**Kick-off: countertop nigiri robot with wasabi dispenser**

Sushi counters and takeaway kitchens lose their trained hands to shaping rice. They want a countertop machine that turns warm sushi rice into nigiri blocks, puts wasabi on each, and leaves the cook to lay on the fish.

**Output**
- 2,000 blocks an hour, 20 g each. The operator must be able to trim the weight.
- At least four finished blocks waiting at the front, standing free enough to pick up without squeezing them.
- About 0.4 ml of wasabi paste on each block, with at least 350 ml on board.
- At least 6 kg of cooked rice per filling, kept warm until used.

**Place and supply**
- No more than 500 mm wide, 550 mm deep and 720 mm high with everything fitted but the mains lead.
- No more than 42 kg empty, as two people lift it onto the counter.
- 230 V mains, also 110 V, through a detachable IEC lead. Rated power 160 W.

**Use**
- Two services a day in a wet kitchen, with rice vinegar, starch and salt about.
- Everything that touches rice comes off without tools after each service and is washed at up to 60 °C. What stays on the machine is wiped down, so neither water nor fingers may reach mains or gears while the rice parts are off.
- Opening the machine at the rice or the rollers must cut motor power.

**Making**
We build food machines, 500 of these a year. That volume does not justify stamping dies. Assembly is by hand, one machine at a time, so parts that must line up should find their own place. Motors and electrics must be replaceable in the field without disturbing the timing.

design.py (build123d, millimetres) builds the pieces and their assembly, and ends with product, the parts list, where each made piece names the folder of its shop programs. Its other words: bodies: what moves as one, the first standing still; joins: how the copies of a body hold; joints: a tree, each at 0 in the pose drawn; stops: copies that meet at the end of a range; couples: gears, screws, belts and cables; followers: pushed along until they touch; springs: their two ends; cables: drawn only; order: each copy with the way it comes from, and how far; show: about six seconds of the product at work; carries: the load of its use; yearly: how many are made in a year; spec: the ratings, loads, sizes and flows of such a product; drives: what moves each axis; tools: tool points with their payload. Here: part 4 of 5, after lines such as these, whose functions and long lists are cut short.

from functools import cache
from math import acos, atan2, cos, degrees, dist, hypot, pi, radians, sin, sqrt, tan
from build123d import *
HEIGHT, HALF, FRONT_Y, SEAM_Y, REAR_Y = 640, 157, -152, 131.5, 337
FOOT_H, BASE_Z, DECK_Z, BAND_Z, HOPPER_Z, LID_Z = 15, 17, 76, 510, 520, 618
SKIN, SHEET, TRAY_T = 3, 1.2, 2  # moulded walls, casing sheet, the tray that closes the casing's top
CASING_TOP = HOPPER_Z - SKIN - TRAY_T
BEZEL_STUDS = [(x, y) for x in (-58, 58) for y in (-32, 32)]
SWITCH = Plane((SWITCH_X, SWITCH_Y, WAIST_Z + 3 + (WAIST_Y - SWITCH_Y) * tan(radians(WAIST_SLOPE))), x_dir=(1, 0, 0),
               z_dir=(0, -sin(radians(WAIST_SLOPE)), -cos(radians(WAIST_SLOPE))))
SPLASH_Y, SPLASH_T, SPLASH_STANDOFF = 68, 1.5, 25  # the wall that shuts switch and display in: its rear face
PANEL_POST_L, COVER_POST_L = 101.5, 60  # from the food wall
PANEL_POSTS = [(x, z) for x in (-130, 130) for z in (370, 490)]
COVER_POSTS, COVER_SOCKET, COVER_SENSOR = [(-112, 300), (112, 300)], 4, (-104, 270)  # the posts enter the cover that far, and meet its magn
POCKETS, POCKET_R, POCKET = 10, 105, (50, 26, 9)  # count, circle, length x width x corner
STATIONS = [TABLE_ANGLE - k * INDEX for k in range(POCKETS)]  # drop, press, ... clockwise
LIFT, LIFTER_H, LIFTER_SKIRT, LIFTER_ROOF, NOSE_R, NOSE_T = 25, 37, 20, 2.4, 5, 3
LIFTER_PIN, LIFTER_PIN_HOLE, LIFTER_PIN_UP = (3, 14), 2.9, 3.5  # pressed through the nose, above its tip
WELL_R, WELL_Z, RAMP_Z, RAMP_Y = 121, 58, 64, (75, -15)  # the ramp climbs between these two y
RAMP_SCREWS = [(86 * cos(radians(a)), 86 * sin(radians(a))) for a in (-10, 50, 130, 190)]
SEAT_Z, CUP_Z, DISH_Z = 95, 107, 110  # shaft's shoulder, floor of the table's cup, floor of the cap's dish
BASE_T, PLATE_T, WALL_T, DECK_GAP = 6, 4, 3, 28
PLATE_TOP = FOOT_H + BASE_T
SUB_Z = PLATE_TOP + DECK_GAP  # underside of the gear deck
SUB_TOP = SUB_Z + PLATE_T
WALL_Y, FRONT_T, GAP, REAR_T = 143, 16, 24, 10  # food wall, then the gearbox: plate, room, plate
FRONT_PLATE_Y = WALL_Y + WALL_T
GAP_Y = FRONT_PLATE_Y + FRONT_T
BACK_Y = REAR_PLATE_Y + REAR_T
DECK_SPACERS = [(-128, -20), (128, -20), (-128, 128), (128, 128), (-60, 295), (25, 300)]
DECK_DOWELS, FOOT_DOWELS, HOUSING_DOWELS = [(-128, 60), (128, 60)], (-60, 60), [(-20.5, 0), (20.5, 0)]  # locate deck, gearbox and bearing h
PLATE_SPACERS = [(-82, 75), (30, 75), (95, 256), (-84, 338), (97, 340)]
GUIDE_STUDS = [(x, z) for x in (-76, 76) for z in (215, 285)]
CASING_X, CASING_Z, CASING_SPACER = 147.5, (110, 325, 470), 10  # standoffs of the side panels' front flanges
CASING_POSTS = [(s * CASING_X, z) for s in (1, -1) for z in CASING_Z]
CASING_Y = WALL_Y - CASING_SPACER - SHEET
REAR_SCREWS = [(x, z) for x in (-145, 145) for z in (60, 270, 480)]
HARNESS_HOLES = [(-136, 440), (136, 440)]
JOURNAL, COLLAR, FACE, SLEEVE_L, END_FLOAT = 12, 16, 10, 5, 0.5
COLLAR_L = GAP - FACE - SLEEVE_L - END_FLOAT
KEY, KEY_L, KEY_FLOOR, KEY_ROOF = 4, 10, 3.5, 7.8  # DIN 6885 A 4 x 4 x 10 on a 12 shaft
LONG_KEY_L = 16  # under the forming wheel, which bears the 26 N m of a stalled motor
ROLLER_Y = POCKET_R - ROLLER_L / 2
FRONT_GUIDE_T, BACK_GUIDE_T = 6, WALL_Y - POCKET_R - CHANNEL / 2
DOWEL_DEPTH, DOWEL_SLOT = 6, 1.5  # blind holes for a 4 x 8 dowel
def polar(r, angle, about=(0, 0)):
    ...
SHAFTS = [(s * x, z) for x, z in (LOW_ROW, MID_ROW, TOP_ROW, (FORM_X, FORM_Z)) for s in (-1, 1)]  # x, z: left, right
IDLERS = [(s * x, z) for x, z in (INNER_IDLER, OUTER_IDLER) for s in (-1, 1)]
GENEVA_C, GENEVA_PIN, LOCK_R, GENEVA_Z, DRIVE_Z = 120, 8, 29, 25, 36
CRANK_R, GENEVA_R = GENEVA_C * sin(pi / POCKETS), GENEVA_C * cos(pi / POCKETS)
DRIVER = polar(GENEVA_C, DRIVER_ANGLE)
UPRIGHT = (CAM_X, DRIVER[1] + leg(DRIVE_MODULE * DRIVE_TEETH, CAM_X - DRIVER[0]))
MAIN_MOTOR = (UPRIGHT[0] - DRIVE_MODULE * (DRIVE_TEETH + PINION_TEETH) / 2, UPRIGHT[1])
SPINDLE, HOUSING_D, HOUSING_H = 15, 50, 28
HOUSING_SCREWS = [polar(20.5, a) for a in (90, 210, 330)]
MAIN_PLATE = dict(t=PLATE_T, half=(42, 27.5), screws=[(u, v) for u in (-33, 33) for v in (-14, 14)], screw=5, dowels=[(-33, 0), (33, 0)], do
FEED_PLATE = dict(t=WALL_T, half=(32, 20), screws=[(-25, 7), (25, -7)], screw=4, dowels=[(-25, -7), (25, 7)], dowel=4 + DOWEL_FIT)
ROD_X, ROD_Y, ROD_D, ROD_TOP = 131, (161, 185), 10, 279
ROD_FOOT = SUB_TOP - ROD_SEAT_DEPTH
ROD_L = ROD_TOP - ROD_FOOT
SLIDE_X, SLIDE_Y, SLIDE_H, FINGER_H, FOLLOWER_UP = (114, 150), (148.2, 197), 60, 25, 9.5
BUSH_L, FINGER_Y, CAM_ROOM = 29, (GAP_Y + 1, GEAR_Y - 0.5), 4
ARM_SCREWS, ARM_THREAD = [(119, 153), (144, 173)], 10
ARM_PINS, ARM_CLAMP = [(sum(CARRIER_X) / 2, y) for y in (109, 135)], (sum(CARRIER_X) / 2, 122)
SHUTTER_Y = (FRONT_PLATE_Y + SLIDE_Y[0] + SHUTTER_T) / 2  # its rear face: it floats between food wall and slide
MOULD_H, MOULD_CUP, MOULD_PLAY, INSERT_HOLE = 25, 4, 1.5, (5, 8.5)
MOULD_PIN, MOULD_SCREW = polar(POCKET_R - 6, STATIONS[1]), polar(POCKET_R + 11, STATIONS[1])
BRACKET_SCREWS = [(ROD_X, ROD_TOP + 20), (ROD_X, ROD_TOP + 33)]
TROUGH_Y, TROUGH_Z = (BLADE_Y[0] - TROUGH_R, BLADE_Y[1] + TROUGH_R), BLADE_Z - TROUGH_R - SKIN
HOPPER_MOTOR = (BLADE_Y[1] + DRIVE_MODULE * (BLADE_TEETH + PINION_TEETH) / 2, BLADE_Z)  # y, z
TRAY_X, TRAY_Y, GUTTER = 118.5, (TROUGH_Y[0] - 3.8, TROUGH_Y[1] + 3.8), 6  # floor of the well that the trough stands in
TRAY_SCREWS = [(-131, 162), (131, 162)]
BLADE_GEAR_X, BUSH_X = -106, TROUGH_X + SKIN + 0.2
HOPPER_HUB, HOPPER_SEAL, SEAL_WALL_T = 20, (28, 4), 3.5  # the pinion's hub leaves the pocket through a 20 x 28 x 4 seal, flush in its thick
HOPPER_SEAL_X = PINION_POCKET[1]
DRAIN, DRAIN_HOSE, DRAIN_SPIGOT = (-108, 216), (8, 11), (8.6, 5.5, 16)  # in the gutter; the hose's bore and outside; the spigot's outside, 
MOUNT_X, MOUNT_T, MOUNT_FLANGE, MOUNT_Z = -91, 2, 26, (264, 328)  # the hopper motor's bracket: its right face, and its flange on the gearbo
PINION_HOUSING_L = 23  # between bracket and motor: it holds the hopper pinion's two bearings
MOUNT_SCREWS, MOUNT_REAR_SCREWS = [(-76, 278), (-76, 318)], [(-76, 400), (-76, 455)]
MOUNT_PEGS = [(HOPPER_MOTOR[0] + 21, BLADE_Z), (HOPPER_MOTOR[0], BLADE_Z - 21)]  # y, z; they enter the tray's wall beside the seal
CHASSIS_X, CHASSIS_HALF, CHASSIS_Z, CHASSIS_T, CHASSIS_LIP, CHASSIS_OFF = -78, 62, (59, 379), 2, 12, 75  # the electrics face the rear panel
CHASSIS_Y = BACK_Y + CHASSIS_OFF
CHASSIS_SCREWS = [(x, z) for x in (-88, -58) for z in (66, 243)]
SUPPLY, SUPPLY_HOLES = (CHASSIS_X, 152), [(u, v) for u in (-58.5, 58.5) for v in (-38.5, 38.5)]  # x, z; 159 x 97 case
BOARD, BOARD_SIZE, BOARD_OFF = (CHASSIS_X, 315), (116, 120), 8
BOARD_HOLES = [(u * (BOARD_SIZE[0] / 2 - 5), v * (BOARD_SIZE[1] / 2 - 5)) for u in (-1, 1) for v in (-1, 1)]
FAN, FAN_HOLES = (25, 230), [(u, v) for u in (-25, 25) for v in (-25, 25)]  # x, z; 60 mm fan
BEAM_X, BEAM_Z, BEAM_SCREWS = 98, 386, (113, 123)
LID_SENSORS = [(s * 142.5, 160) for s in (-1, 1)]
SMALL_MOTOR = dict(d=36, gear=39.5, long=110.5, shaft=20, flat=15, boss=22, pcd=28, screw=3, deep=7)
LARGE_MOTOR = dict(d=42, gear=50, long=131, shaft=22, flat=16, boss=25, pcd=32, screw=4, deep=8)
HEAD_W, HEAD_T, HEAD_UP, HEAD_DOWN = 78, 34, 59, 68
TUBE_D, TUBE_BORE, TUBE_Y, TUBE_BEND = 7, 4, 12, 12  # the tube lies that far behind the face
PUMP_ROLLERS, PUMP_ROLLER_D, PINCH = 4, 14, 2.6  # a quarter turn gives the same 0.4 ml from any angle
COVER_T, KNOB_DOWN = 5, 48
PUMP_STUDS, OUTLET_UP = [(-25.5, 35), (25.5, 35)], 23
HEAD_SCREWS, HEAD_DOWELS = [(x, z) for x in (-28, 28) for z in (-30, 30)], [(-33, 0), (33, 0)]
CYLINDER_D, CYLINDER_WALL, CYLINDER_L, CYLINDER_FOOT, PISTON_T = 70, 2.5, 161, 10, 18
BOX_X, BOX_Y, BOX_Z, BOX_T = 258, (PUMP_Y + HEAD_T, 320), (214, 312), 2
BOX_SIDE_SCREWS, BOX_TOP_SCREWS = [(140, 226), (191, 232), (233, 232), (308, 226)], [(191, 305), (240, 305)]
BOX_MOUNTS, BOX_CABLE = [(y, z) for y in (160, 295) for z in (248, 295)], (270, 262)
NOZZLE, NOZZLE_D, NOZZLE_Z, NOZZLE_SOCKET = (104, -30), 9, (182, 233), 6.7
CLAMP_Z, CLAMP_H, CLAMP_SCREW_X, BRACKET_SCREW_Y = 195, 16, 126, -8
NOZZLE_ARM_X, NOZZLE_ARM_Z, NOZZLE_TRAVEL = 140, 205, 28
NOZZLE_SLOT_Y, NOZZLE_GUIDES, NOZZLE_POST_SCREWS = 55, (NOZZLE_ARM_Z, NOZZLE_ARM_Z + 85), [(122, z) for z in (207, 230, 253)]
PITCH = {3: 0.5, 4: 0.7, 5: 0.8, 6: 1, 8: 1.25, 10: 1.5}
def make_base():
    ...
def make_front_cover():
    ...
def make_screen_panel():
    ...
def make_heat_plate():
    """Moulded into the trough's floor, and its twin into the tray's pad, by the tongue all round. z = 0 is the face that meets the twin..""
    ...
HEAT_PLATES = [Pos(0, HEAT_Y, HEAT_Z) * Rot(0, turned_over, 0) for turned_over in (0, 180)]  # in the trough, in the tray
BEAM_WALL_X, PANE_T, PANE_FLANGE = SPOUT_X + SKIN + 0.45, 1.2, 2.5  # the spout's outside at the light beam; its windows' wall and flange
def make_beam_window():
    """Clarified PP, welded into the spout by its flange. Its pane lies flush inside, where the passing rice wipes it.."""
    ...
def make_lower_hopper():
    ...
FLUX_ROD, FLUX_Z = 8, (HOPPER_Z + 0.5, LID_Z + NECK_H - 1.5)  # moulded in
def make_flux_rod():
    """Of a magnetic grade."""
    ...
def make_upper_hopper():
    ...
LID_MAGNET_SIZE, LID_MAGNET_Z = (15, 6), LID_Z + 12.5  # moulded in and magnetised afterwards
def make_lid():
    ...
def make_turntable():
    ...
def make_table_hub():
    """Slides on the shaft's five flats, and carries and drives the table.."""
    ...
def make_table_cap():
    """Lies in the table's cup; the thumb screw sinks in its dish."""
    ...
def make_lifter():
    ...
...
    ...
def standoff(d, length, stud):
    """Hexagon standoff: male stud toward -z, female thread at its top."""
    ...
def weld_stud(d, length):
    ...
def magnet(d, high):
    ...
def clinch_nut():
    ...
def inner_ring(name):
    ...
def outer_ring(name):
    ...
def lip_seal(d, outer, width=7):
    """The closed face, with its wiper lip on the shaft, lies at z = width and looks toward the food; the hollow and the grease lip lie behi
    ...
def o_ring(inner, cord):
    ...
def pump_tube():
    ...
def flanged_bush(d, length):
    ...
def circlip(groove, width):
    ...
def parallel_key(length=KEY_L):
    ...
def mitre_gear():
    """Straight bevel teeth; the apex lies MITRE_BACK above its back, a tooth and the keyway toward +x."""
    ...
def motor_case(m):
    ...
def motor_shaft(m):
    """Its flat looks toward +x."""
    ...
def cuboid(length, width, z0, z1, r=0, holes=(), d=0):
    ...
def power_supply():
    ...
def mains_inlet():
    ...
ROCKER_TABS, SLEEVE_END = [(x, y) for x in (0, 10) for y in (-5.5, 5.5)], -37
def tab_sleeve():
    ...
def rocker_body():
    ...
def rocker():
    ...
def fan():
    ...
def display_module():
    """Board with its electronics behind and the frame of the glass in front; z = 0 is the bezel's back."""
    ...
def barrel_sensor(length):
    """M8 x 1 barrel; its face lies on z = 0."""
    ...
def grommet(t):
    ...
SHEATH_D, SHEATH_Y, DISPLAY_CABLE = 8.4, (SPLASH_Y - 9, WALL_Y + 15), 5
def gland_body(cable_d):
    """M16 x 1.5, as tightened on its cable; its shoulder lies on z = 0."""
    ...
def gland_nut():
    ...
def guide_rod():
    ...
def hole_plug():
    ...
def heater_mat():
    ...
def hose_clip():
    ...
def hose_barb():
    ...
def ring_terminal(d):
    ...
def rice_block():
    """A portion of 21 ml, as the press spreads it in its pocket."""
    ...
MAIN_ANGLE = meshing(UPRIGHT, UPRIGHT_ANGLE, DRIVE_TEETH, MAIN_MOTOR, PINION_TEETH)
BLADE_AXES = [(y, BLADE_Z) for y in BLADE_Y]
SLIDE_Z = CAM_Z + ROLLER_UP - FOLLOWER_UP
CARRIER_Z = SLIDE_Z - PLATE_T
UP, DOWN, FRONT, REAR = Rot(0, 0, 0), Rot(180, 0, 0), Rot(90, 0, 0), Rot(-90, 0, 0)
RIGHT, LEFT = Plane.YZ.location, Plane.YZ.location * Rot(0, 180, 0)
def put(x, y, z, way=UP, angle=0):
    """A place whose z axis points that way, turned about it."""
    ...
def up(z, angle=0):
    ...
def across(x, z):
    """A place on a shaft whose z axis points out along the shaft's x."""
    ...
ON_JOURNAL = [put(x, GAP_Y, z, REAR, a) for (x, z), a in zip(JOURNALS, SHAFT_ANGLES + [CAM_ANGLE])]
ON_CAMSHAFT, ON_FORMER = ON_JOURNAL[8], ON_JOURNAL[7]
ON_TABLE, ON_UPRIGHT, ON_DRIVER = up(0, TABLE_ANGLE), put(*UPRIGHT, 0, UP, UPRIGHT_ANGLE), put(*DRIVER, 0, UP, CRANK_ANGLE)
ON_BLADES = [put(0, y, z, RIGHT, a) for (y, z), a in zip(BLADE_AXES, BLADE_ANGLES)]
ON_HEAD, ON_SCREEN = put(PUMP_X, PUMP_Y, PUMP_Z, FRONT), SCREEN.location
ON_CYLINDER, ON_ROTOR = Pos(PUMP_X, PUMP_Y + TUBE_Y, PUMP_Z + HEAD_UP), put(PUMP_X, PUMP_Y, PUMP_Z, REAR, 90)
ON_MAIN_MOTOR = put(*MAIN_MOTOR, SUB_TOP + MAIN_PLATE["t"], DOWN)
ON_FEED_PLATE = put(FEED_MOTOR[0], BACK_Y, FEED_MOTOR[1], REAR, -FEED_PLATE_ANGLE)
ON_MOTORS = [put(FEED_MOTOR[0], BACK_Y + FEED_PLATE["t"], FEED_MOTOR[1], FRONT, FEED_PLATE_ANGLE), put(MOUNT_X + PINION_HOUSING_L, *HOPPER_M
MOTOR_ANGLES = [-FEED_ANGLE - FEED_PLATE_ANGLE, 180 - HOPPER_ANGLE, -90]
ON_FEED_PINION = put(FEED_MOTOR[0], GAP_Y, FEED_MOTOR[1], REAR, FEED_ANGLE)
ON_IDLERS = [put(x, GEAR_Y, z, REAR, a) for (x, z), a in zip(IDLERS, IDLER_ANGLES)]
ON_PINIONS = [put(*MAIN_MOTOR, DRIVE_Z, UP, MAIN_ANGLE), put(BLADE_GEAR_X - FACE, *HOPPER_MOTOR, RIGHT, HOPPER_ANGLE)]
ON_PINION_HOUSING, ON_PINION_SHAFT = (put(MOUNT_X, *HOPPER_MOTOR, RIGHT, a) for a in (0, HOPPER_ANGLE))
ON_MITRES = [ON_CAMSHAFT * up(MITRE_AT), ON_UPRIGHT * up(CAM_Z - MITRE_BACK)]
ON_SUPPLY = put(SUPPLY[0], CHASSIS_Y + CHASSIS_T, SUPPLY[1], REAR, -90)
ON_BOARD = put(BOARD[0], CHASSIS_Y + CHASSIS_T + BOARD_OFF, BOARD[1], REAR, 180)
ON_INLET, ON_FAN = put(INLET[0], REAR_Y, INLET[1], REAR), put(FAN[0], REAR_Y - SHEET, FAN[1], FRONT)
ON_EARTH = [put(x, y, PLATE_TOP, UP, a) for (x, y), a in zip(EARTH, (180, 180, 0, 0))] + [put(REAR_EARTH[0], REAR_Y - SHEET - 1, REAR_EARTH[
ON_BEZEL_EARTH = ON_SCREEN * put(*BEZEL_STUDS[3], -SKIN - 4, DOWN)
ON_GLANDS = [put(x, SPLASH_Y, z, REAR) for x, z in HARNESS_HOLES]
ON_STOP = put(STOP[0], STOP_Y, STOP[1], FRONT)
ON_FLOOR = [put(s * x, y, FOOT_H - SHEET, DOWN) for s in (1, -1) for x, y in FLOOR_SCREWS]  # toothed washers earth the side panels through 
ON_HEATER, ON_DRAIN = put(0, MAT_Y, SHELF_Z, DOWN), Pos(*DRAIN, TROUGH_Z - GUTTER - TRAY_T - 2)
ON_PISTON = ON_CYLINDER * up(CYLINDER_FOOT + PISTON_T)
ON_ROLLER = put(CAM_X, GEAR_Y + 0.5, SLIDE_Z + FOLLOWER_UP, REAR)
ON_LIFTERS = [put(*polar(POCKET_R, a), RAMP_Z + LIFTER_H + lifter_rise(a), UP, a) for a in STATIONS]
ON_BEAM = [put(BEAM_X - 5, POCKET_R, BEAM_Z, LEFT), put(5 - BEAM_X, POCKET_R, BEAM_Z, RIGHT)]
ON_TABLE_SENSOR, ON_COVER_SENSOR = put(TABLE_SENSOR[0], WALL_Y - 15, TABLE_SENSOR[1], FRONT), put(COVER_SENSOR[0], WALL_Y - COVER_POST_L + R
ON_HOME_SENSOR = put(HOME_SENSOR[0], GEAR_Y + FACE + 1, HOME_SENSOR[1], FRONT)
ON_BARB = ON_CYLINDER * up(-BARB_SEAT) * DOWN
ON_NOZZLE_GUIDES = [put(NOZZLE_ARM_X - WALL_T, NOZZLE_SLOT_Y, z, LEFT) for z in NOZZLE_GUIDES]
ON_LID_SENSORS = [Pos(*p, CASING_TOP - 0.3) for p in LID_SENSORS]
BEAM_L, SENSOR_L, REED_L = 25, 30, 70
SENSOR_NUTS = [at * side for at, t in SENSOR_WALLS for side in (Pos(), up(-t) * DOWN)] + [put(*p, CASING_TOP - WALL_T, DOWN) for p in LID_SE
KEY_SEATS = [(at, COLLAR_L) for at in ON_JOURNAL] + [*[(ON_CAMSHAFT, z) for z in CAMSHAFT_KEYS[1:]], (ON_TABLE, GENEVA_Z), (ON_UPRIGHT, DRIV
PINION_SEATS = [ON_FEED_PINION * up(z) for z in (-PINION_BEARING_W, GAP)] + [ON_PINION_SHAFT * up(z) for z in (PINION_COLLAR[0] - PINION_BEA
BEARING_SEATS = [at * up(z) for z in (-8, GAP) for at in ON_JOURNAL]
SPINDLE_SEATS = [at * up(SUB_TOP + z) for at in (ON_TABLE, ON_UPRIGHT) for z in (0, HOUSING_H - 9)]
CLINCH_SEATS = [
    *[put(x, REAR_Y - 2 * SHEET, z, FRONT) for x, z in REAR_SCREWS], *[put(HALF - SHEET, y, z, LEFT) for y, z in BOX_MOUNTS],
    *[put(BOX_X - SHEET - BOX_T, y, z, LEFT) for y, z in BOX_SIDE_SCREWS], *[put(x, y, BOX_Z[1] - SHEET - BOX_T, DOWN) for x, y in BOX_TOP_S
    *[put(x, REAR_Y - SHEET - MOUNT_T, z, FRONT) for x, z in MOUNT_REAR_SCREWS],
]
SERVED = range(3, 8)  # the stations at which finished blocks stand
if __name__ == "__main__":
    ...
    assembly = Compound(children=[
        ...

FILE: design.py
        *[Pos(x, y, PLATE_TOP) * ring(6.4, 12, 0, DECK_GAP) for x, y in DECK_SPACERS],  # Deck spacer
        *[Pos(x, y, SUB_TOP) * ring(6.4, 12, 0, 1.6) for x, y in DECK_SPACERS],  # Deck washer
        *[Pos(x, y, SUB_TOP + 1.6) * screw("button", 6, 40) for x, y in DECK_SPACERS],  # Deck screw
        Pos(0, 0, SUB_Z) * make_gear_deck(),  # Gear deck-1
        *[Pos(x, y, FOOT_H) * pin(8, 40) for x, y in DECK_DOWELS],  # Deck dowel
        *[Pos(x, y, SUB_Z) * pin(4, 8) for x, y in LOCATING_DOWELS],  # Locating dowel
        *[Pos(x, y, SUB_TOP) * make_bearing_housing() for x, y in ((0, 0), UPRIGHT)],  # Bearing housing
        *[put(x, y, SUB_Z, DOWN) * screw("button", 4, 12) for x, y in HOUSING_SCREWS + moved(HOUSING_SCREWS, UPRIGHT)],  # Housing screw
        *[at * inner_ring("6002") for at in SPINDLE_SEATS],  # Spindle bearing inner
        *[at * outer_ring("6002") for at in SPINDLE_SEATS],  # Spindle bearing outer
        *[at * up(SUB_TOP - 1.05) * circlip(14.3, 2.2) for at in (ON_TABLE, ON_UPRIGHT)],  # Spindle circlip
        ON_TABLE * make_table_shaft(),  # Table shaft-1
        ON_TABLE * up(GENEVA_Z) * make_geneva_wheel(),  # Geneva wheel-1
        ON_UPRIGHT * make_upright_shaft(),  # Upright shaft-1
        ON_UPRIGHT * up(DRIVE_Z) * make_upright_wheel(),  # Upright wheel-1
        *[at * circlip(11.5, 1.7) for at in (ON_TABLE * up(GENEVA_Z - 1.15), ON_UPRIGHT * up(DRIVE_Z - 1.15), ON_FORMER * up(WHEEL_AT + WHEEL_L + 0.15))],  # Wheel circlip
        ON_DRIVER * up(DRIVE_Z) * make_geneva_driver(),  # Geneva driver-1
        ON_DRIVER * make_driver_shaft(),  # Driver shaft-1
        ON_DRIVER * Pos(CRANK_R, 0, DRIVE_Z - FACE) * pin(GENEVA_PIN, 2 * FACE),  # Crank pin-1
        *[at * flanged_bush(8, 5) for at in (put(*DRIVER, PLATE_TOP), put(*DRIVER, SUB_Z, DOWN))],  # Driver bush
        ON_MAIN_MOTOR * motor_case(LARGE_MOTOR),  # Main motor-1
        ON_MAIN_MOTOR * up(0, -MAIN_ANGLE) * motor_shaft(LARGE_MOTOR),  # Main motor shaft-1
        *[ON_MAIN_MOTOR * Pos(x, y, PLATE_T) * screw("button", 4, 10) for x, y in motor_screws(LARGE_MOTOR)],  # Main motor screw
        Pos(*MAIN_MOTOR, SUB_TOP) * make_main_motor_plate(),  # Main motor plate-1
        *[Pos(x, y, SUB_TOP + MAIN_PLATE["t"]) * screw("button", 5, 8) for x, y in MAIN_PLATE_SCREWS],  # Main plate screw
        ON_PINIONS[0] * make_drive_pinion(),  # Drive pinion-1
        ON_PINIONS[1] * make_hopper_pinion(),  # Hopper pinion-1
        *[at * across(9, z) * screw("set", 4, 6) for at, z in zip(ON_PINIONS, (PINION_SCREW_Z, HOPPER_SCREW_Z))],  # Pinion set screw
        *[at * mitre_gear() for at in ON_MITRES],  # Mitre gear
        *[at * put(0, -12, 4.5, FRONT) * screw("set", 5, 6) for at in ON_MITRES],  # Mitre set screw
        put(0, GAP_Y, 0, FRONT) * make_front_bearing_plate(),  # Front bearing plate-1
        put(0, BACK_Y, 0, FRONT) * make_rear_bearing_plate(),  # Rear bearing plate-1
        *[put(x, y, SUB_Z, DOWN) * screw("button", 5, 12) for x, y in PLATE_FEET],  # Plate foot screw
        *[put(x, GAP_Y, z, REAR) * ring(6.4, 12, 0, GAP) for x, z in PLATE_SPACERS],  # Plate spacer
        *[put(x, BACK_Y, z, REAR) * screw("cap", 6, 45) for x, z in PLATE_SPACERS],  # Plate screw
        *[at * inner_ring("6001") for at in BEARING_SEATS],  # Bearing inner
        *[at * outer_ring("6001") for at in BEARING_SEATS],  # Bearing outer
        *[put(x, WALL_Y + 7, z, FRONT) * lip_seal(JOURNAL, 22) for x, z in SHAFTS],  # Lip seal
        *[at * make_roller_shaft() for at in ON_JOURNAL[:7]],  # Roller shaft
        ON_FORMER * make_forming_shaft(),  # Forming shaft-1
        ON_CAMSHAFT * make_camshaft(),  # Camshaft-1
        *[at * across(KEY_FLOOR, z + KEY_L / 2) * parallel_key() for at, z in KEY_SEATS],  # Key
        *[at * ring(12.1, COLLAR, 0, SLEEVE_L) for at in [at * up(COLLAR_L + FACE) for at in ON_JOURNAL] + [ON_FORMER * up(REAR_END), ON_CAMSHAFT * up(REAR_END)]],  # Sleeve
        *[at * up(COLLAR_L) * make_low_feed_gear() for at in ON_JOURNAL[:2]],  # Low feed gear
        *[at * up(COLLAR_L) * make_feed_gear() for at in ON_JOURNAL[2:4]],  # Feed gear
        *[at * up(COLLAR_L) * make_top_feed_gear() for at in ON_JOURNAL[4:6]],  # Top feed gear
        *[at * up(COLLAR_L, -FORM_KEY) * make_forming_gear() for at in ON_JOURNAL[6:8]],  # Forming gear
        ON_FORMER * up(WHEEL_AT) * make_forming_wheel(),  # Forming wheel-1
        ON_FORMER * across(KEY_FLOOR, WHEEL_KEY_AT + LONG_KEY_L / 2) * parallel_key(LONG_KEY_L),  # Wheel key-1
        ON_CAMSHAFT * up(WHEEL_AT) * make_cam_pinion(),  # Cam pinion-1
        ON_CAMSHAFT * up(COLLAR_L) * make_cam(),  # Cam-1
        *[at * make_idler() for at in ON_IDLERS],  # Idler
        *[at * end * flanged_bush(8, 5) for at in ON_IDLERS for end in (up(IDLER_HUB[0]) * DOWN, up(IDLER_HUB[1]))],  # Idler bush
        *[put(x, GAP_Y - 8, z, REAR) * pin(8, 40) for x, z in IDLERS],  # Idler dowel
        *[at * motor_case(SMALL_MOTOR) for at in ON_MOTORS],  # Gear motor
        *[at * up(0, a) * motor_shaft(SMALL_MOTOR) for at, a in zip(ON_MOTORS, MOTOR_ANGLES)],  # Gear motor shaft
        ON_FEED_PLATE * make_feed_motor_plate(),  # Feed motor plate-1
        *[ON_MOTORS[0] * Pos(x, y, FEED_PLATE["t"]) * screw("button", 3, 8) for x, y in motor_screws(SMALL_MOTOR)],  # Feed motor screw
        *[ON_FEED_PLATE * Pos(u, v, FEED_PLATE["t"] - 8) * pin(4, 8) for u, v in FEED_PLATE["dowels"]],  # Feed plate dowel
        *[ON_FEED_PLATE * Pos(u, v, FEED_PLATE["t"]) * screw("cap", 4, 12) for u, v in FEED_PLATE["screws"]],  # Feed plate screw
        *[ON_MOTORS[2] * Pos(x, y, BOX_T) * screw("button", 3, 8) for x, y in motor_screws(SMALL_MOTOR)],  # Motor screw
        *[ON_MOTORS[1] * Pos(x, y, PINION_HOUSING_L + MOUNT_T) * screw("button", 3, 30) for x, y in motor_screws(SMALL_MOTOR)],  # Hopper motor screw
        ON_PINION_HOUSING * make_pinion_housing(),  # Pinion housing-1
        ON_PINION_SHAFT * make_pinion_shaft(),  # Pinion shaft-1
        ON_FEED_PINION * make_feed_pinion(),  # Feed pinion-1
        *[at * inner_ring("6801") for at in PINION_SEATS],  # Pinion bearing inner
        *[at * outer_ring("6801") for at in PINION_SEATS],  # Pinion bearing outer
        *[Pos(x, y, ROD_FOOT) * guide_rod() for x, y in RODS],  # Guide rod
        *[at * screw("button", 5, 12) for at in [put(x, y, SUB_Z, DOWN) for x, y in RODS] + [put(x, y, ROD_TOP + WALL_T) for x, y in RODS]],  # Rod screw
        Pos(0, 0, SLIDE_Z) * make_press_slide(),  # Press slide-1
        *[Pos(x, y, SLIDE_Z + z) * ring(ROD_D + 0.02, 19, 0, BUSH_L) for z in (BUSH_L, 0) for x, y in RODS],  # Ball bush
        ON_ROLLER * ring(6.1, 10, -1, 0),  # Roller shim-1
        ON_ROLLER * inner_ring("626"),  # Cam roller inner-1
        ON_ROLLER * outer_ring("626"),  # Cam roller outer-1
        ON_ROLLER * up(6) * screw("cap", 6, 14),  # Roller screw-1
        Pos(0, 0, CARRIER_Z) * make_arm_carrier(),  # Arm carrier-1
        *[Pos(x, y, CARRIER_Z) * pin(4, 8) for x, y in ARM_PINS],  # Carrier pin
        put(0, SHUTTER_Y, CARRIER_Z, FRONT) * make_shutter(),  # Shutter-1
        Pos(0, 0, SLIDE_Z) * make_press_arm(),  # Press arm-1
        *[put(x, y, CARRIER_Z, DOWN) * screw("cap", 4, 12) for x, y in ARM_SCREWS],  # Arm screw
        Pos(*MOULD_PIN, SLIDE_Z - 4) * pin(4, 8),  # Mould pin-1
        put(*polar(POCKET_R, STATIONS[1]), SLIDE_Z - MOULD_H, UP, STATIONS[1]) * make_press_mould(),  # Press mould-1
        Pos(*MOULD_SCREW, SLIDE_Z) * ring(4, 5, -8, 0),  # Mould insert-1
        *[Pos(x, y, SLIDE_Z + SLIDE_H) * make_press_spring() for x, y in RODS],  # Press spring
        Pos() * make_rod_bracket(),  # Rod bracket-1
        *[put(x, WALL_Y, z, FRONT) * screw("button", 3, 6) for x, z in BRACKET_SCREWS],  # Bracket screw
        Pos() * make_food_wall(),  # Food wall-1
        ON_HEATER * heater_mat(),  # Heater mat-1
        *[put(x, WALL_Y, z, REAR) * grommet(WALL_T) for x, z in HARNESS_HOLES],  # Wall grommet
        *[put(x, WALL_Y, z, FRONT) * make_guide_stud() for x, z in GUIDE_STUDS],  # Guide stud
        put(0, WALL_Y, 0, FRONT) * make_back_roller_plate(),  # Back roller plate-1
        *[at * make_side_guide() for at in (put(0, WALL_Y - STUD_L, 0, FRONT) * Rot(0, 180, 0), put(0, WALL_Y - BACK_GUIDE_T, 0, FRONT))],  # Side guide
        *[at * up(ROLLER_Y - GAP_Y) * make_small_feed_roller() for at in ON_JOURNAL[:2]],  # Small feed roller
        *[at * up(ROLLER_Y - GAP_Y) * make_large_feed_roller() for at in ON_JOURNAL[2:6]],  # Large feed roller
        ON_JOURNAL[6] * up(ROLLER_Y - GAP_Y) * make_mating_roller(),  # Mating roller-1
        ON_FORMER * up(ROLLER_Y - GAP_Y) * make_forming_roller(),  # Forming roller-1
        put(0, WALL_Y - STUD_L, 0, FRONT) * make_front_roller_plate(),  # Front roller plate-1
        *[at * thumb_screw(5, 12) for at in [put(x, WALL_Y - STUD_L - FRONT_GUIDE_T, z, FRONT) for x, z in GUIDE_STUDS] + [up(DISH_Z), Pos(*ARM_CLAMP, SLIDE_Z + PLATE_T)]],  # Thumb screw
        Pos() * make_base(),  # Base-1
        up(SEAT_Z - 9) * lip_seal(SPINDLE, 26),  # Table seal-1
        Pos(0, 0, WELL_Z) * make_ramp(),  # Ramp-1
        *[Pos(x, y, WELL_Z + 3) * thumb_screw(4, 12) for x, y in RAMP_SCREWS],  # Ramp screw
        ON_TABLE * make_table_hub(),  # Table hub-1
        Pos() * make_turntable(),  # Turntable-1
        Pos(0, 0, CUP_Z) * make_table_cap(),  # Table cap-1
        *[at * make_lifter() for at in ON_LIFTERS],  # Lifter
        *[at * across(-LIFTER_PIN[1] / 2, LIFTER_PIN_UP - LIFTER_H) * pin(*LIFTER_PIN) for at in ON_LIFTERS],  # Lifter pin
        *[ON_LIFTERS[k] * rice_block() for k in SERVED],  # Rice block
        *[Pos(s * BEAM_X, WALL_Y, BEAM_Z) * Rot(0, 90 - 90 * s, 0) * make_sensor_bracket() for s in (1, -1)],  # Sensor bracket
        *[put(s * x, WALL_Y - WALL_T, BEAM_Z, FRONT) * screw("button", 3, 6) for s in (1, -1) for x in BEAM_SCREWS],  # Sensor screw
        *[at * barrel_sensor(BEAM_L) for at in ON_BEAM],  # Beam sensor
        ON_TABLE_SENSOR * barrel_sensor(SENSOR_L),  # Table sensor-1
        ON_COVER_SENSOR * barrel_sensor(REED_L),  # Cover sensor-1
        ON_HOME_SENSOR * barrel_sensor(SENSOR_L),  # Home sensor-1
        *[at * barrel_sensor(SENSOR_L) for at in ON_LID_SENSORS],  # Lid sensor
        *[at * nut(8) for at in SENSOR_NUTS],  # Sensor nut
        Pos() * make_chassis(),  # Chassis-1
        *[put(x, BACK_Y, z, REAR) * standoff(4, CHASSIS_OFF, 8) for x, z in CHASSIS_SCREWS],  # Chassis standoff
        *[put(x, CHASSIS_Y + CHASSIS_T, z, REAR) * screw("pan", 4, 10) for x, z in CHASSIS_SCREWS],  # Chassis screw
        Pos() * make_hopper_motor_bracket(),  # Hopper motor bracket-1
        *[put(MOUNT_X + 1.5, y, z, LEFT) * pin(4, 8) for y, z in MOUNT_PEGS],  # Bracket peg

        *[put(x, BACK_Y + MOUNT_T, z, REAR) * screw("pan", 4, 10) for x, z in MOUNT_SCREWS],  # Mount screw
        ON_SUPPLY * power_supply(),  # Power supply-1
        *[put(x, CHASSIS_Y, z, FRONT) * screw("pan", 3, 4) for x, z in SUPPLY_SCREWS],  # Supply screw
        *[ON_BOARD * Pos(u, v, -BOARD_OFF) * standoff(3, BOARD_OFF, 6) for u, v in BOARD_HOLES],  # Board standoff
        *[put(x, CHASSIS_Y, z, FRONT) * nut(3) for x, z in moved(BOARD_HOLES, BOARD)],  # Board nut
        ON_BOARD * make_controller_board(),  # Controller board-1
        *[ON_BOARD * Pos(u, v, 1.6) * screw("pan", 3, 6) for u, v in BOARD_HOLES],  # Board screw
        *[at * ring_terminal(4) for at in ON_EARTH],  # Earth terminal
        *[at * ring(4.3, 8, 0, 0.6) for at in [at * up(0.8) for at in ON_EARTH] + ON_FLOOR],  # Toothed washer
        *[at * up(1.4) * screw("pan", 4, 8) for at in ON_EARTH[:-1]],  # Earth screw
        ON_EARTH[-1] * up(-1) * weld_stud(4, 10),  # Earth stud-1
        ON_EARTH[-1] * up(1.4) * nut(4),  # Earth nut-1
        Pos() * make_top_tray(),  # Top tray-1
        Pos(*PINION_CAP_AT, TROUGH_Z - GUTTER) * make_pinion_cap(),  # Pinion cap-1
        *[at * make_heat_plate() for at in HEAT_PLATES],  # Heat plate
        put(HOPPER_SEAL_X + HOPPER_SEAL[1], *HOPPER_MOTOR, LEFT) * lip_seal(HOPPER_HUB, *HOPPER_SEAL),  # Pinion seal-1
        ON_DRAIN * ring(*DRAIN_HOSE, FOOT_H - 5 - ON_DRAIN.position.Z, 0),  # Drain hose-1
        ON_DRAIN * up(-9) * hose_clip(),  # Drain clip-1
        *[Pos(x, y, CASING_TOP + TRAY_T) * screw("button", 3, 6) for x, y in TRAY_SCREWS],  # Tray screw
        Pos() * make_right_panel(),  # Right panel-1
        Pos() * make_left_panel(),  # Left panel-1
        *[put(x, WALL_Y, z, FRONT) * standoff(4, CASING_SPACER, 8) for x, z in CASING_POSTS],  # Casing standoff
        *[put(x, FRONT_PLATE_Y, z, REAR) * nut(4) for x, z in CASING_POSTS + COVER_POSTS],  # Wall nut
        *[put(x, CASING_Y, z, FRONT) * screw("pan", 4, 8) for x, z in CASING_POSTS],  # Casing screw
        *[at * up(0.6) * screw("pan", 4, 8) for at in ON_FLOOR],  # Floor screw
        *[at * clinch_nut() for at in CLINCH_SEATS],  # Clinch nut
        put(0, REAR_Y, 0, FRONT) * make_rear_panel(),  # Rear panel-1
        *[put(x, REAR_Y, z, REAR) * screw("button", 4, 6) for x, z in REAR_SCREWS + MOUNT_REAR_SCREWS],  # Rear screw
        ON_FAN * fan(),  # Fan-1
        *[ON_FAN * put(u, v, -SHEET, DOWN) * screw("button", 4, 30) for u, v in FAN_HOLES],  # Fan screw
        *[ON_FAN * Pos(u, v, 25) * nut(4) for u, v in FAN_HOLES],  # Fan nut
        ON_INLET * mains_inlet(),  # Mains inlet-1
        *[ON_INLET * Pos(u, 0, 3) * screw("button", 3, 8) for u in (-20, 20)],  # Inlet screw
        *[ON_INLET * put(u, 0, -SHEET, DOWN) * nut(3) for u in (-20, 20)],  # Inlet nut
        Pos() * make_screen_panel(),  # Screen panel-1
        *[put(x, WALL_Y - PANEL_POST_L, z, REAR) * ring(4, 5, -8, 0) for x, z in PANEL_POSTS],  # Panel insert
        *[put(x, WALL_Y - PANEL_POST_L, z, REAR) * standoff(4, SPLASH_STANDOFF, 8) for x, z in PANEL_POSTS],  # Splash standoff
        put(0, SPLASH_Y, 0, FRONT) * make_splash_wall(),  # Splash wall-1
        *[put(x, SPLASH_Y, z, REAR) * standoff(4, WALL_Y - SPLASH_Y, 8) for x, z in PANEL_POSTS],  # Panel standoff
        ON_GLANDS[0] * gland_body(DISPLAY_CABLE),  # Display gland-1
        ON_GLANDS[1] * gland_body(SHEATH_D),  # Mains gland-1
        *[at * up(-SPLASH_T) * DOWN * gland_nut() for at in ON_GLANDS],  # Gland nut
        ON_GLANDS[1] * up(-SPLASH_Y) * ring(7, SHEATH_D, *SHEATH_Y),  # Mains sheath-1
        *[put(x, WALL_Y, z, FRONT) * make_cover_post() for x, z in COVER_POSTS],  # Cover post
        *[put(x, FRONT_PLATE_Y, z, REAR) * screw("pan", 4, 10) for x, z in PANEL_POSTS],  # Panel screw
        ON_SCREEN * make_bezel(),  # Bezel-1
        *[ON_SCREEN * put(u, v, 0, DOWN) * weld_stud(3, 12) for u, v in BEZEL_STUDS],  # Bezel stud
        ON_SCREEN * display_module(),  # Display-1
        ON_SCREEN * cuboid(95, 54, -1, 0),  # Display glass-1
        *[at * nut(3) for at in [ON_SCREEN * put(u, v, -SKIN - 1.6, DOWN) for u, v in BEZEL_STUDS] + [ON_BEZEL_EARTH * up(0.8)]],  # Display nut
        ON_BEZEL_EARTH * ring_terminal(3),  # Bezel terminal-1
        SWITCH.location * rocker_body(),  # Mains switch-1
        SWITCH.location * rocker(),  # Rocker-1
        *[SWITCH.location * Pos(u, v) * tab_sleeve() for u, v in ROCKER_TABS],  # Tab sleeve
        ON_STOP * turned([(0, -26), (7.5, -26), (7.5, -13), (8, -12.5), (8, 0), (14, 0), (14, 2), (0, 2)]),  # Stop body-1
        ON_STOP * turned([(0, 2), (7, 2), (7, 9), (15, 11), (15, 17), (13, 20), (0, 20)]),  # Stop head-1
        ON_STOP * up(-SKIN) * DOWN * ring(16, 21, 0, 4),  # Stop nut-1
        Pos() * make_front_cover(),  # Front cover-1
        *[put(x, WALL_Y - COVER_POST_L, z, FRONT) * up(sunk) * magnet(10, 3) for (x, z), sunk in zip(COVER_POSTS + [COVER_SENSOR], (COVER_SOCKET, COVER_SOCKET, 0))],  # Magnet
        Pos() * make_lower_hopper(),  # Lower hopper-1
        *[put(s * BEAM_WALL_X, POCKET_R, BEAM_Z, way) * make_beam_window() for s, way in ((1, RIGHT), (-1, LEFT))],  # Beam window
        *[put(-BUSH_X, y, z, LEFT) * flanged_bush(12, 7) for y, z in BLADE_AXES],  # Wheel bush
        *[put(BUSH_X, y, z, RIGHT) * flanged_bush(10, 7) for y, z in BLADE_AXES],  # Blade bush
        *[at * make_blade_shaft() for at in ON_BLADES],  # Blade shaft
        *[at * up(BLADE_RINGS[0][0]) * o_ring(BLADE_RINGS[0][1], 1.5) for at in ON_BLADES],  # Wheel O-ring
        *[at * up(BLADE_RINGS[1][0]) * o_ring(BLADE_RINGS[1][1], 1.5) for at in ON_BLADES],  # Blade O-ring
        *[at * make_blade() for at in ON_BLADES],  # Blade
        *[at * up(BLADE_GEAR_X - FACE) * make_blade_wheel() for at in ON_BLADES],  # Blade wheel
        *[at * across(-BLADE_HUB / 2, BLADE_GEAR_X - FACE + BLADE_PIN_Z) * ring(2.4, 4, 0, BLADE_HUB) for at in ON_BLADES],  # Spring pin
        *[at * up(BLADE_END) * low_thumb_screw() for at in ON_BLADES],  # Blade screw
        Pos() * make_upper_hopper(),  # Upper hopper-1
        *[Pos(x, y, FLUX_Z[0]) * make_flux_rod() for x, y in LID_SENSORS],  # Flux rod
        Pos() * make_lid(),  # Lid-1
        *[Pos(x, y, LID_MAGNET_Z) * magnet(*LID_MAGNET_SIZE) for x, y in LID_SENSORS],  # Lid magnet
        Pos() * make_motor_box(),  # Motor box-1
        *[put(HALF + BOX_T, y, z, RIGHT) * screw("pan", 4, 6) for y, z in BOX_MOUNTS],  # Box screw
        put(HALF - SHEET, *BOX_CABLE, RIGHT) * grommet(SHEET + BOX_T),  # Box grommet-1
        Pos() * make_motor_box_cover(),  # Motor box cover-1
        *[at * screw("pan", 4, 6) for at in [put(BOX_X, y, z, RIGHT) for y, z in BOX_SIDE_SCREWS] + [put(x, y, BOX_Z[1]) for x, y in BOX_TOP_SCREWS]],  # Box cover screw
        put(BOX_X, *BOX_PLUG, RIGHT) * hole_plug(),  # Hole plug-1
        ON_HEAD * make_pump_head(),  # Pump head-1
        *[ON_HEAD * put(u, v, -HEAD_T - BOX_T, DOWN) * screw("cap", 5, 12) for u, v in HEAD_SCREWS],  # Head screw
        *[ON_HEAD * put(u, v, DOWEL_DEPTH - 1 - HEAD_T, DOWN) * pin(4, 8) for u, v in HEAD_DOWELS],  # Head dowel
        ON_ROTOR * make_pump_rotor(),  # Pump rotor-1
        *[ON_ROTOR * Pos(u, v) * make_pump_roller() for u, v in ROLLER_PINS],  # Pump roller
        *[ON_ROTOR * Pos(u, v, ROTOR_FLANGES[3] - ROLLER_PIN_L) * pin(4, ROLLER_PIN_L) for u, v in ROLLER_PINS],  # Roller pin
        ON_HEAD * up(-TUBE_Y) * pump_tube(),  # Pump tube-1
        ON_HEAD * make_pump_cover(),  # Pump cover-1
        *[ON_HEAD * Pos(u, v, COVER_T + 1) * shoulder_screw(COVER_T + 1) for u, v in PUMP_STUDS],  # Pump cover screw
        ON_HEAD * Pos(0, -KNOB_DOWN, COVER_T) * make_pump_knob(),  # Pump knob-1
        ON_BARB * hose_barb(),  # Hose barb-1
        ON_CYLINDER * make_cylinder_foot(),  # Cylinder foot-1
        ON_CYLINDER * up(CYLINDER_FOOT / 2) * o_ring(61, 2.5),  # Seat O-ring-1
        ON_CYLINDER * make_paste_cylinder(),  # Paste cylinder-1
        ON_CYLINDER * up(CYLINDER_L) * make_cylinder_cap(),  # Cylinder cap-1
        ON_CYLINDER * up(CYLINDER_FOOT) * make_follower_piston(),  # Follower piston-1
        ON_CYLINDER * up(CYLINDER_FOOT + PISTON_T / 2) * o_ring(60, 2.5),  # Piston O-ring-1
        ON_CYLINDER * up(PISTON_ROD_Z) * make_piston_rod(),  # Piston rod-1
        ON_PISTON * ring(5, BLEED_NUT[0], 0, BLEED_NUT[1]),  # Bleed nut-1
        ON_PISTON * up(-BLEED_GROOVE[1] / 2) * o_ring(*BLEED_RING),  # Bleed O-ring-1
        Pos() * make_nozzle_post(),  # Nozzle post-1
        *[put(x, WALL_Y - WALL_T, z, FRONT) * screw("button", 3, 6) for x, z in NOZZLE_POST_SCREWS],  # Post screw
        put(NOZZLE_ARM_X, 0, 0, RIGHT) * make_nozzle_arm(),  # Nozzle arm-1
        *[at * ring(5.3, 10, 0, 1) for at in ON_NOZZLE_GUIDES],  # Slide washer
        *[at * up(1) * make_slide_spring() for at in ON_NOZZLE_GUIDES],  # Slide spring
        *[at * up(1 + SLIDE_SPRING_L) * shoulder_screw(WALL_T + 1 + SLIDE_SPRING_L) for at in ON_NOZZLE_GUIDES],  # Slide screw
        *[at * up(-WALL_T - PLATE_T) * DOWN * nut(4) for at in ON_NOZZLE_GUIDES],  # Slide nut
        Pos() * make_nozzle_bracket(),  # Nozzle bracket-1
        Pos(*NOZZLE, CLAMP_Z) * make_nozzle_clamp(),  # Nozzle clamp-1
        Pos(*NOZZLE, NOZZLE_Z[0]) * make_nozzle(),  # Nozzle-1
        *[at * thumb_screw(4, 8) for at in (put(NOZZLE_ARM_X + PLATE_T + BRACKET_T, BRACKET_SCREW_Y, CLAMP_Z, RIGHT), put(CLAMP_SCREW_X, CLAMP_Y - CLAMP_SLIT - CLAMP_T, CLAMP_Z, FRONT),
                                            Pos(*MOULD_SCREW, SLIDE_Z + PLATE_T))],  # Small thumb screw
    ])


# ================================================================ the product
def copies(name, *numbers):
    return [f"{name}-{k}" for k in numbers]


def first(name, count, start=1):
    return copies(name, *range(start, start + count))


def xyz(at, point=(0, 0, 0)):
    return [round(c, 3) for c in (at * Pos(*point)).position]


def way_of(at, vector=(0, 0, 1)):
    return [round(b - a, 5) for a, b in zip(at.position, (at * Pos(*vector)).position)]


def thread(male, d, start, end, pitch=None):
    return {"male": male, "d": d, "pitch": pitch or PITCH[d], "from": list(start), "to": list(end)}


def stud(d, z0, z1, pitch=None):
    return thread(True, d, (0, 0, z0), (0, 0, z1), pitch)


def tapped(d, points, z0, z1):
    return [thread(False, d, (*p, z0), (*p, z1)) for p in points]


def unit(name, material, finish, grams, *threads, **more):
    return {"bought": name, "material": material, "finish": finish, "grams": grams, **({"threads": list(threads)} if threads else {}), **more}


SHELL, CASING, BLUE, WHITE, STEEL, DARK = "#e2e0da plastic", "#dcdad4 paint", "#8fc3e6 plastic", "#f1f1ee plastic", "stainless steel", "blackened steel"
MADE = [  # material, finish, pieces
    ("ABS", SHELL, ["Base", "Front cover"]),
    ("ABS V0", SHELL, ["Screen panel"]),
    ("PP", SHELL, ["Lower hopper", "Upper hopper", "Lid"]),
    ("PP V0", SHELL, ["Top tray"]),
    ("PP", BLUE, ["Turntable"]),
    ("PP", WHITE, ["Paste cylinder"]),
    ("PP", "clear", ["Beam window"]),
    ("HDPE", WHITE, ["Ramp", "Front roller plate", "Back roller plate", "Side guide", "Press mould"]),
    ("acetal (POM)", BLUE, ["Lifter"]),
    ("acetal (POM)", "#c9cbcc plastic", ["Table cap"]),
    ("acetal (POM)", WHITE, ["Blade", "Blade wheel", "Large feed roller", "Small feed roller", "Forming roller", "Mating roller", "Shutter", "Pump head", "Pump roller", "Pump knob", "Cylinder foot", "Cylinder cap",
                             "Follower piston", "Nozzle"]),
    ("acrylic", "#0050f0 clear", ["Pump cover"]),
    ("steel DC01", CASING, ["Right panel", "Left panel", "Rear panel", "Motor box", "Motor box cover"]),
    ("steel DC01", "#a9abad paint", ["Bezel"]),
    ("steel DC01", "zinc steel", ["Hopper motor bracket"]),
    ("aluminium 5052-H32", "aluminium", ["Base plate", "Chassis", "Splash wall"]),
    ("aluminium 6061-T6", "aluminium", ["Front bearing plate", "Rear bearing plate", "Bearing housing", "Table hub", "Press slide", "Heat plate"]),
    ("stainless steel 304", STEEL, ["Gear deck", "Main motor plate", "Feed motor plate", "Food wall", "Sensor bracket", "Arm carrier", "Press arm", "Rod bracket", "Nozzle post", "Nozzle arm", "Nozzle bracket", "Piston rod", "Press spring", "Slide spring", "Pinion cap"]),
    ("stainless steel 303", STEEL, ["Roller shaft", "Forming shaft", "Camshaft", "Table shaft", "Upright shaft", "Driver shaft", "Blade shaft", "Guide stud", "Pump rotor", "Hopper pinion"]),
    ("stainless steel 430", STEEL, ["Cover post", "Flux rod"]),
    ("stainless steel 420", STEEL, ["Nozzle clamp"]),
    ("steel C45", DARK, ["Low feed gear", "Feed gear", "Top feed gear", "Idler", "Forming gear", "Forming wheel", "Cam pinion", "Upright wheel", "Feed pinion", "Drive pinion", "Cam", "Geneva wheel", "Geneva driver"]),
    ("aluminium 6061-T6", "aluminium", ["Pinion housing"]),
    ("stainless steel 303", STEEL, ["Pinion shaft"]),
    ("FR4", "green plastic", ["Controller board"]),
]
STANDARD = {  # set screws, and the screws of motors, fan, cam roller, arm carrier and nozzle slide, go in with thread locker; all in front of the food wall is A2 stainless, O-rings are food grade silicone
    "ISO4762 M4x12": ["Arm screw", "Feed plate screw"], "ISO4762 M5x12": ["Head screw"], "ISO4762 M6x14": ["Roller screw"], "ISO4762 M6x45": ["Plate screw"],
    "ISO7380 M3x6": ["Sensor screw", "Post screw", "Bracket screw", "Tray screw"], "ISO7380 M3x8": ["Motor screw", "Feed motor screw", "Inlet screw"], "ISO7380 M4x6": ["Rear screw"], "ISO7380 M4x10": ["Main motor screw"],
    "ISO7380 M3x30": ["Hopper motor screw"], "ISO7380 M4x12": ["Housing screw"], "ISO7380 M4x30": ["Fan screw"], "ISO7380 M5x8": ["Main plate screw"], "ISO7380 M5x12": ["Plate foot screw"], "ISO7380 M6x40": ["Deck screw"],
    "ISO7380 M5x12 with thread lock": ["Rod screw"],
    "ISO7045 M3x4": ["Supply screw"], "ISO7045 M3x6": ["Board screw"], "ISO7045 M4x6": ["Box screw", "Box cover screw"], "ISO7045 M4x8": ["Earth screw", "Floor screw", "Casing screw"],
    "ISO7045 M4x10": ["Chassis screw", "Mount screw", "Panel screw"],
    "ISO4026 M4x6": ["Pinion set screw"], "ISO4026 M5x6": ["Mitre set screw"],
    "ISO4032 M3": ["Inlet nut", "Display nut", "Board nut"], "ISO4032 M4": ["Fan nut", "Earth nut", "Wall nut", "Slide nut"], "ISO4035 M8x1": ["Sensor nut"], "ISO7089 M6": ["Deck washer"], "NYLON M5": ["Slide washer"],
    "ISO2338 3x14": ["Lifter pin"], "ISO2338 4x8": ["Mould pin", "Carrier pin", "Locating dowel", "Feed plate dowel", "Head dowel", "Bracket peg"], "ISO2338 4x16": ["Roller pin"], "ISO2338 8x20": ["Crank pin"], "ISO2338 8x40": ["Idler dowel", "Deck dowel"],
    "BEARING 6001": ["Bearing inner", "Bearing outer"], "BEARING 6002": ["Spindle bearing inner", "Spindle bearing outer"], "BEARING 626": ["Cam roller inner", "Cam roller outer"],
    "BEARING 6801": ["Pinion bearing inner", "Pinion bearing outer"],
    "INSERT M4x8": ["Panel insert", "Mould insert"], "CLINCH M4": ["Clinch nut"], "MAGNET 10x3": ["Magnet"], "MAGNET 15x6": ["Lid magnet"],
    "ORING 7x1.5": ["Blade O-ring"], "ORING 9x1.5": ["Wheel O-ring"], "ORING 14x1.5": ["Bleed O-ring"], "ORING 60x2.5": ["Piston O-ring"], "ORING 61x2.5": ["Seat O-ring"],
}
MAIN_UNIT, SMALL_UNIT = "planetary gear motor 42 mm, 24 V 2.8 A, 31 W, 110 rpm, 2.7 N m, with Hall encoder", "planetary gear motor 36 mm, 24 V 1 A, 19 W, 60 rpm, 3 N m, with Hall encoder"
FOOT_UNIT, DISPLAY_UNIT = "tapered machine foot, rubber, 25 x 15, with an M6 x 18 stud", "serial colour touchscreen module 4.3 inch, 5 V 1.5 W"
SWITCH_UNIT, GLAND_UNIT = "illuminated two-pole mains rocker switch, 16 A 230 V, for a 28.5 x 22 cut-out", "nylon cable gland M16 x 1.5 with a claw clamp for 4.5 to 10 mm cable, IP68"
STOP_UNIT = "latching emergency stop button for a 16 mm hole, red 30 mm head on a yellow collar, turned to release, one break contact with direct opening, IP65"
UNITS = {
    "Main motor": unit(MAIN_UNIT, "steel", "zinc steel", 702, *tapped(4, motor_screws(LARGE_MOTOR), 0, -LARGE_MOTOR["deep"])),
    "Main motor shaft": unit(MAIN_UNIT, "steel", "ground steel", 12),
    "Gear motor": unit(SMALL_UNIT, "steel", "zinc steel", 409, *tapped(3, motor_screws(SMALL_MOTOR), 0, -SMALL_MOTOR["deep"])),
    "Gear motor shaft": unit(SMALL_UNIT, "steel", "ground steel", 11),
    "Mitre gear": unit("mitre gear, module 1.5, 24 teeth, bore 12 with keyway, hardened", "hardened steel", DARK, 70, thread(False, 5, (0, -13, 4.5), (0, -6, 4.5))),
    "Key": unit("parallel key DIN 6885 A 4 x 4 x 10", "steel", "steel", 1.1),
    "Sleeve": unit("spacer ring 12 x 16 x 5", "steel", "steel", 3.4),
    "Roller shim": unit("shim ring 6 x 10 x 1", "steel", "steel", 0.4),
    "Spindle circlip": unit("shaft circlip DIN 471 15 x 1, groove 14.3 x 1.1", "spring steel", DARK, 0.7, flexible=True),
    "Wheel circlip": unit("shaft circlip DIN 471 12 x 1, groove 11.5 x 1.1", "spring steel", DARK, 0.5, flexible=True),
    "Wheel key": unit("parallel key DIN 6885 A 4 x 4 x 16", "steel", "steel", 1.9),
    "Spring pin": unit("slotted spring pin ISO 8752 4 x 24, stainless", "stainless spring steel", STEEL, 1.5),
    "Lip seal": unit("rotary shaft seal 12 x 22 x 7, closed face with a wiper lip, food grade fkm", "rubber", "black rubber", 4.1),
    "Table seal": unit("rotary shaft seal 15 x 26 x 7, closed face with a wiper lip, food grade fkm", "rubber", "black rubber", 5.3),
    "Pinion seal": unit("rotary shaft seal 20 x 28 x 4, closed face with a wiper lip, food grade fkm", "rubber", "black rubber", 2.6),
    "Drain hose": unit("silicone hose 8 x 11, 384 long", "silicone", "clear", 20, tube=DRAIN_HOSE[1]),
    "Drain clip": unit("spring band hose clip 11, stainless", "stainless spring steel", STEEL, 1.6, flexible=True),
    "Bleed nut": unit("flat knurled nut M5, 20 x 5, stainless, fixed with thread sealant", STEEL, STEEL, 11, *tapped(5, [(0, 0)], 0, BLEED_NUT[1])),
    "Driver bush": unit("flanged plain bush 8 x 10 x 5, flange 15, plastic", "filled pa6 with solid lubricant", "dark grey plastic", 0.4),
    "Idler bush": unit("flanged plain bush 8 x 10 x 5, flange 15, plastic", "filled pa6 with solid lubricant", "dark grey plastic", 0.4),
    "Blade bush": unit("flanged plain bush 10 x 12 x 7, flange 18, food grade plastic", "filled pom with solid lubricant", "blue plastic", 0.6),
    "Wheel bush": unit("flanged plain bush 12 x 14 x 7, flange 20, food grade plastic", "filled pom with solid lubricant", "blue plastic", 0.7),
    "Ball bush": unit("linear ball bush 10 x 19 x 29, standard, 372 N", "bearing steel", "ground steel", 30),
    "Guide rod": unit(f"hardened linear shaft 10 h6 x {ROD_L}, both ends tapped M5", "hardened steel", "ground steel", 137, *tapped(5, [(0, 0)], 0, 12), *tapped(5, [(0, 0)], ROD_L, ROD_L - 12)),
    "Foot": unit(FOOT_UNIT, "rubber", "#5a3415 rubber", 6.5),
    "Foot stud": unit(FOOT_UNIT, "zinc steel", "#7a5222 paint", 9.9, stud(6, 0, 18)),
    "Deck spacer": unit("aluminium round spacer M6 x 28, plain, outside 12", "aluminium", "aluminium", 6.1),
    "Plate spacer": unit("aluminium round spacer M6 x 24, plain, outside 12", "aluminium", "aluminium", 5.2),
    "Casing standoff": unit("hexagon standoff M4 x 10, male and female, stainless", STEEL, STEEL, 3.2, stud(4, 0, -8), *tapped(4, [(0, 0)], CASING_SPACER, 1.5)),
    "Splash standoff": unit("hexagon standoff M4 x 25, male and female, steel", "zinc steel", "zinc steel", 8, stud(4, 0, -8), *tapped(4, [(0, 0)], SPLASH_STANDOFF, SPLASH_STANDOFF - 10)),
    "Panel standoff": unit("hexagon standoff M4 x 75, male and female, stainless", STEEL, STEEL, 25, stud(4, 0, -8), *tapped(4, [(0, 0)], WALL_Y - SPLASH_Y, WALL_Y - SPLASH_Y - 10)),
    "Chassis standoff": unit("hexagon standoff M4 x 75, male and female, stainless", STEEL, STEEL, 25, stud(4, 0, -8), *tapped(4, [(0, 0)], CHASSIS_OFF, CHASSIS_OFF - 10)),
    "Board standoff": unit("hexagon standoff M3 x 8, male and female, brass", "brass", "brass", 1.7, stud(3, 0, -6), *tapped(3, [(0, 0)], BOARD_OFF, 1.5)),
    "Thumb screw": unit("knurled thumb screw DIN 464 M5 x 12, stainless", STEEL, STEEL, 16, stud(5, 0, -12)),
    "Small thumb screw": unit("knurled thumb screw DIN 464 M4 x 8, stainless", STEEL, STEEL, 8, stud(4, 0, -8)),
    "Ramp screw": unit("knurled thumb screw DIN 464 M4 x 12, stainless", STEEL, STEEL, 8.4, stud(4, 0, -12)),
    "Blade screw": unit("low knurled thumb screw DIN 653 M4 x 8, stainless", STEEL, STEEL, 6, stud(4, 0, -8)),
    "Pump cover screw": unit("shoulder screw 5 x 6, M4, stainless", STEEL, STEEL, 3.4, stud(4, -8, -14)),
    "Slide screw": unit("shoulder screw 5 x 10, M4, stainless", STEEL, STEEL, 4, stud(4, -12, -18)),
    "Display gland": unit(GLAND_UNIT, "pa6", "light grey plastic", 6.4, stud(16, 0, -8, 1.5)),
    "Mains gland": unit(GLAND_UNIT, "pa6", "light grey plastic", 6.4, stud(16, 0, -8, 1.5)),
    "Gland nut": unit("lock nut M16 x 1.5 for a gland, nylon", "pa6", "light grey plastic", 1.3, thread(False, 16, (0, 0, 0), (0, 0, 5), 1.5)),
    "Mains sheath": unit("outer sheath of the five-core mains cable H05VV-F 5G0.75", "pvc", "black plastic", 2.3, flexible=True),
    "Wall grommet": unit("rubber grommet for a 20 mm hole, 20 x 15, 3 mm panel", "rubber", "black rubber", 2.2, flexible=True),
    "Box grommet": unit("rubber grommet for a 20 mm hole, 20 x 15, 3.2 mm panel", "rubber", "black rubber", 2.2, flexible=True),
    "Hole plug": unit("hole plug 20 mm, flat head 24, panel 0.8 to 3.2", "pa66", "#d5d7db plastic", 1.3),
    "Pump tube": unit("peristaltic pump tube 4 x 7, food grade silicone", "silicone", "clear", 6, tube=TUBE_D),
    "Tab sleeve": unit("fully insulated crimp receptacle 6.3 x 0.8", "pa66", "#3a6fd0 plastic", 1),
    "Hose barb": unit("hose barb M6 with thread sealant, for a 4 mm bore tube, stainless", STEEL, STEEL, 2.5, stud(6, 0, -8)),
    "Power supply": unit("enclosed switching power supply 110 or 230 V to 24 V 150 W", "aluminium", "aluminium", 480, *tapped(3, SUPPLY_HOLES, 0, 2.5)),
    "Mains inlet": unit("IEC appliance inlet C14, 10 A, with fuse T 3.15 A, screwed, 4.8 mm tabs", "pa6", "black plastic", 18),
    "Mains switch": unit(SWITCH_UNIT, "pa66", "black plastic", 11.2),
    "Rocker": unit(SWITCH_UNIT, "pc", "#d8281e plastic", 3.8),
    "Stop head": unit(STOP_UNIT, "pa66", "#d8281e plastic", 10),
    "Stop body": unit(STOP_UNIT, "pa66", "#f0c010 plastic", 12, stud(16, 0, -12, 1)),
    "Stop nut": unit("ring nut M16 x 1, nylon", "pa66", "black plastic", 0.7, thread(False, 16, (0, 0, 0), (0, 0, 4), 1)),
    "Earth terminal": unit("insulated ring terminal M4, blue, for the earth wire", "copper", "tinned copper", 1),
    "Bezel terminal": unit("insulated ring terminal M3, red, for the earth wire", "copper", "tinned copper", 0.8),
    "Bezel stud": unit("weld stud ISO 13918 PT M3 x 12", "mild steel S235", "copper plated steel", 0.7, stud(3, 2, 12)),
    "Earth stud": unit("weld stud ISO 13918 PT M4 x 10", "mild steel S235", "copper plated steel", 1, stud(4, 1.5, 10)),
    "Toothed washer": unit("toothed lock washer DIN 6798 A M4", "spring steel", "zinc steel", 0.2),
    "Fan": unit("fan 60 x 25, 24 V 2 W", "pbt", "black plastic", 60),
    "Heater mat": unit("self-adhesive silicone heater mat 24 V 40 W with 60 C thermostat and thermal fuse", "silicone", "#b5482a rubber", 18),
    "Display": unit(DISPLAY_UNIT, "FR4", "#8d9094 plastic", 95),
    "Display glass": unit(DISPLAY_UNIT, "glass", "#c4c8e6 plastic", 13),
    "Beam sensor": unit("through-beam light sensor M8 x 1, 24 V", STEEL, STEEL, 12, stud(8, 0, 4 - BEAM_L, 1)),
    "Table sensor": unit("diffuse light sensor M8 x 1, 24 V, 200 mm", STEEL, STEEL, 14, stud(8, 0, 4 - SENSOR_L, 1)),
    "Cover sensor": unit("reed sensor M8 x 1, normally open, 0.5 A, pull-in 2.5 mT, drop-out 1.5 mT", STEEL, STEEL, 20, stud(8, 0, 4 - REED_L, 1)),
    "Lid sensor": unit("reed sensor M8 x 1 x 30, normally open, 0.5 A, pull-in 1 mT", STEEL, STEEL, 10, stud(8, 0, 4 - SENSOR_L, 1)),
    "Home sensor": unit("inductive sensor M8 x 1, 24 V, 2 mm", STEEL, STEEL, 14, stud(8, 0, 4 - SENSOR_L, 1)),
    "Rice block": unit("block of sushi rice, 20 g", "cooked rice", "#f6f4ec plastic", 20, prop=True),
}
PIECES = {name: {"folder": name.lower().replace(" ", "_"), "material": material, "finish": finish} for material, finish, names in MADE for name in names}
PIECES |= {name: {"bought": size} for size, names in STANDARD.items() for name in names} | UNITS
PIECES["Cover post"]["threads"] = [stud(4, -2, -8)]
PIECES["Guide stud"]["threads"] = [stud(6, -2.5, -15)]
PIECES["Front bearing plate"]["threads"] = tapped(6, GUIDE_STUDS, FRONT_T, 0)
PIECES["Pump knob"]["threads"] = [stud(10, 2 - COVER_T, -KNOB_STEM)]
PIECES["Pump head"]["threads"] = tapped(10, [(0, -KNOB_DOWN)], 0, -KNOB_DEPTH)
PIECES["Piston rod"]["threads"] = [stud(5, 0, PISTON_ROD_THREAD)]

PIECES["Follower piston"]["threads"] = tapped(5, [(0, 0)], PISTON_T, PISTON_T - ROD_THREAD - 1.5)

# ---------------------------------------------------------------- bodies and joints
X, Y, Z = [1, 0, 0], [0, 1, 0], [0, 0, 1]
ROLLER_JOINTS = [f"{row} {side}" for row in ("low feed", "middle feed", "top feed", "forming") for side in ("left", "right")]
JOURNAL_SHAFTS = first("Roller shaft", 7) + ["Forming shaft-1", "Camshaft-1"]
JOURNAL_GEARS = [name for gear in ("Low feed gear", "Feed gear", "Top feed gear", "Forming gear") for name in first(gear, 2)] + ["Cam-1"]
ROLLERS = first("Small feed roller", 2) + first("Large feed roller", 4) + ["Mating roller-1", "Forming roller-1"]
BLADE_JOINTS = ["front blades", "rear blades"]

BODIES = {"frame": ["Base plate-1"]}
for k, name in enumerate(ROLLER_JOINTS + ["camshaft"]):
    BODIES[name] = [JOURNAL_SHAFTS[k], JOURNAL_GEARS[k], f"Key-{k + 1}", f"Sleeve-{k + 1}", *copies("Bearing inner", k + 1, k + 10), *ROLLERS[k:k + 1]]
BODIES["forming right"] += ["Forming wheel-1", "Wheel key-1", "Sleeve-10", "Wheel circlip-3"]
BODIES["camshaft"] += ["Cam pinion-1", "Key-10", "Key-11", "Sleeve-11", "Mitre gear-1", "Mitre set screw-1"]
BODIES |= {f"idler {k}": [f"Idler-{k}", *first("Idler bush", 2, 2 * k - 1)] for k in range(1, 5)}
BODIES |= {f"lifter {k + 1}": [f"Lifter-{k + 1}", f"Lifter pin-{k + 1}"] + ([f"Rice block-{k - SERVED[0] + 1}"] if k in SERVED else []) for k in range(POCKETS)}
BODIES |= {name: [f"{piece}-{k + 1}" for piece in ("Blade shaft", "Blade", "Blade wheel", "Spring pin", "Blade screw", "Wheel O-ring", "Blade O-ring")] for k, name in enumerate(BLADE_JOINTS)}
BODIES |= {f"pump roller {k + 1}": [f"Pump roller-{k + 1}"] for k in range(PUMP_ROLLERS)}
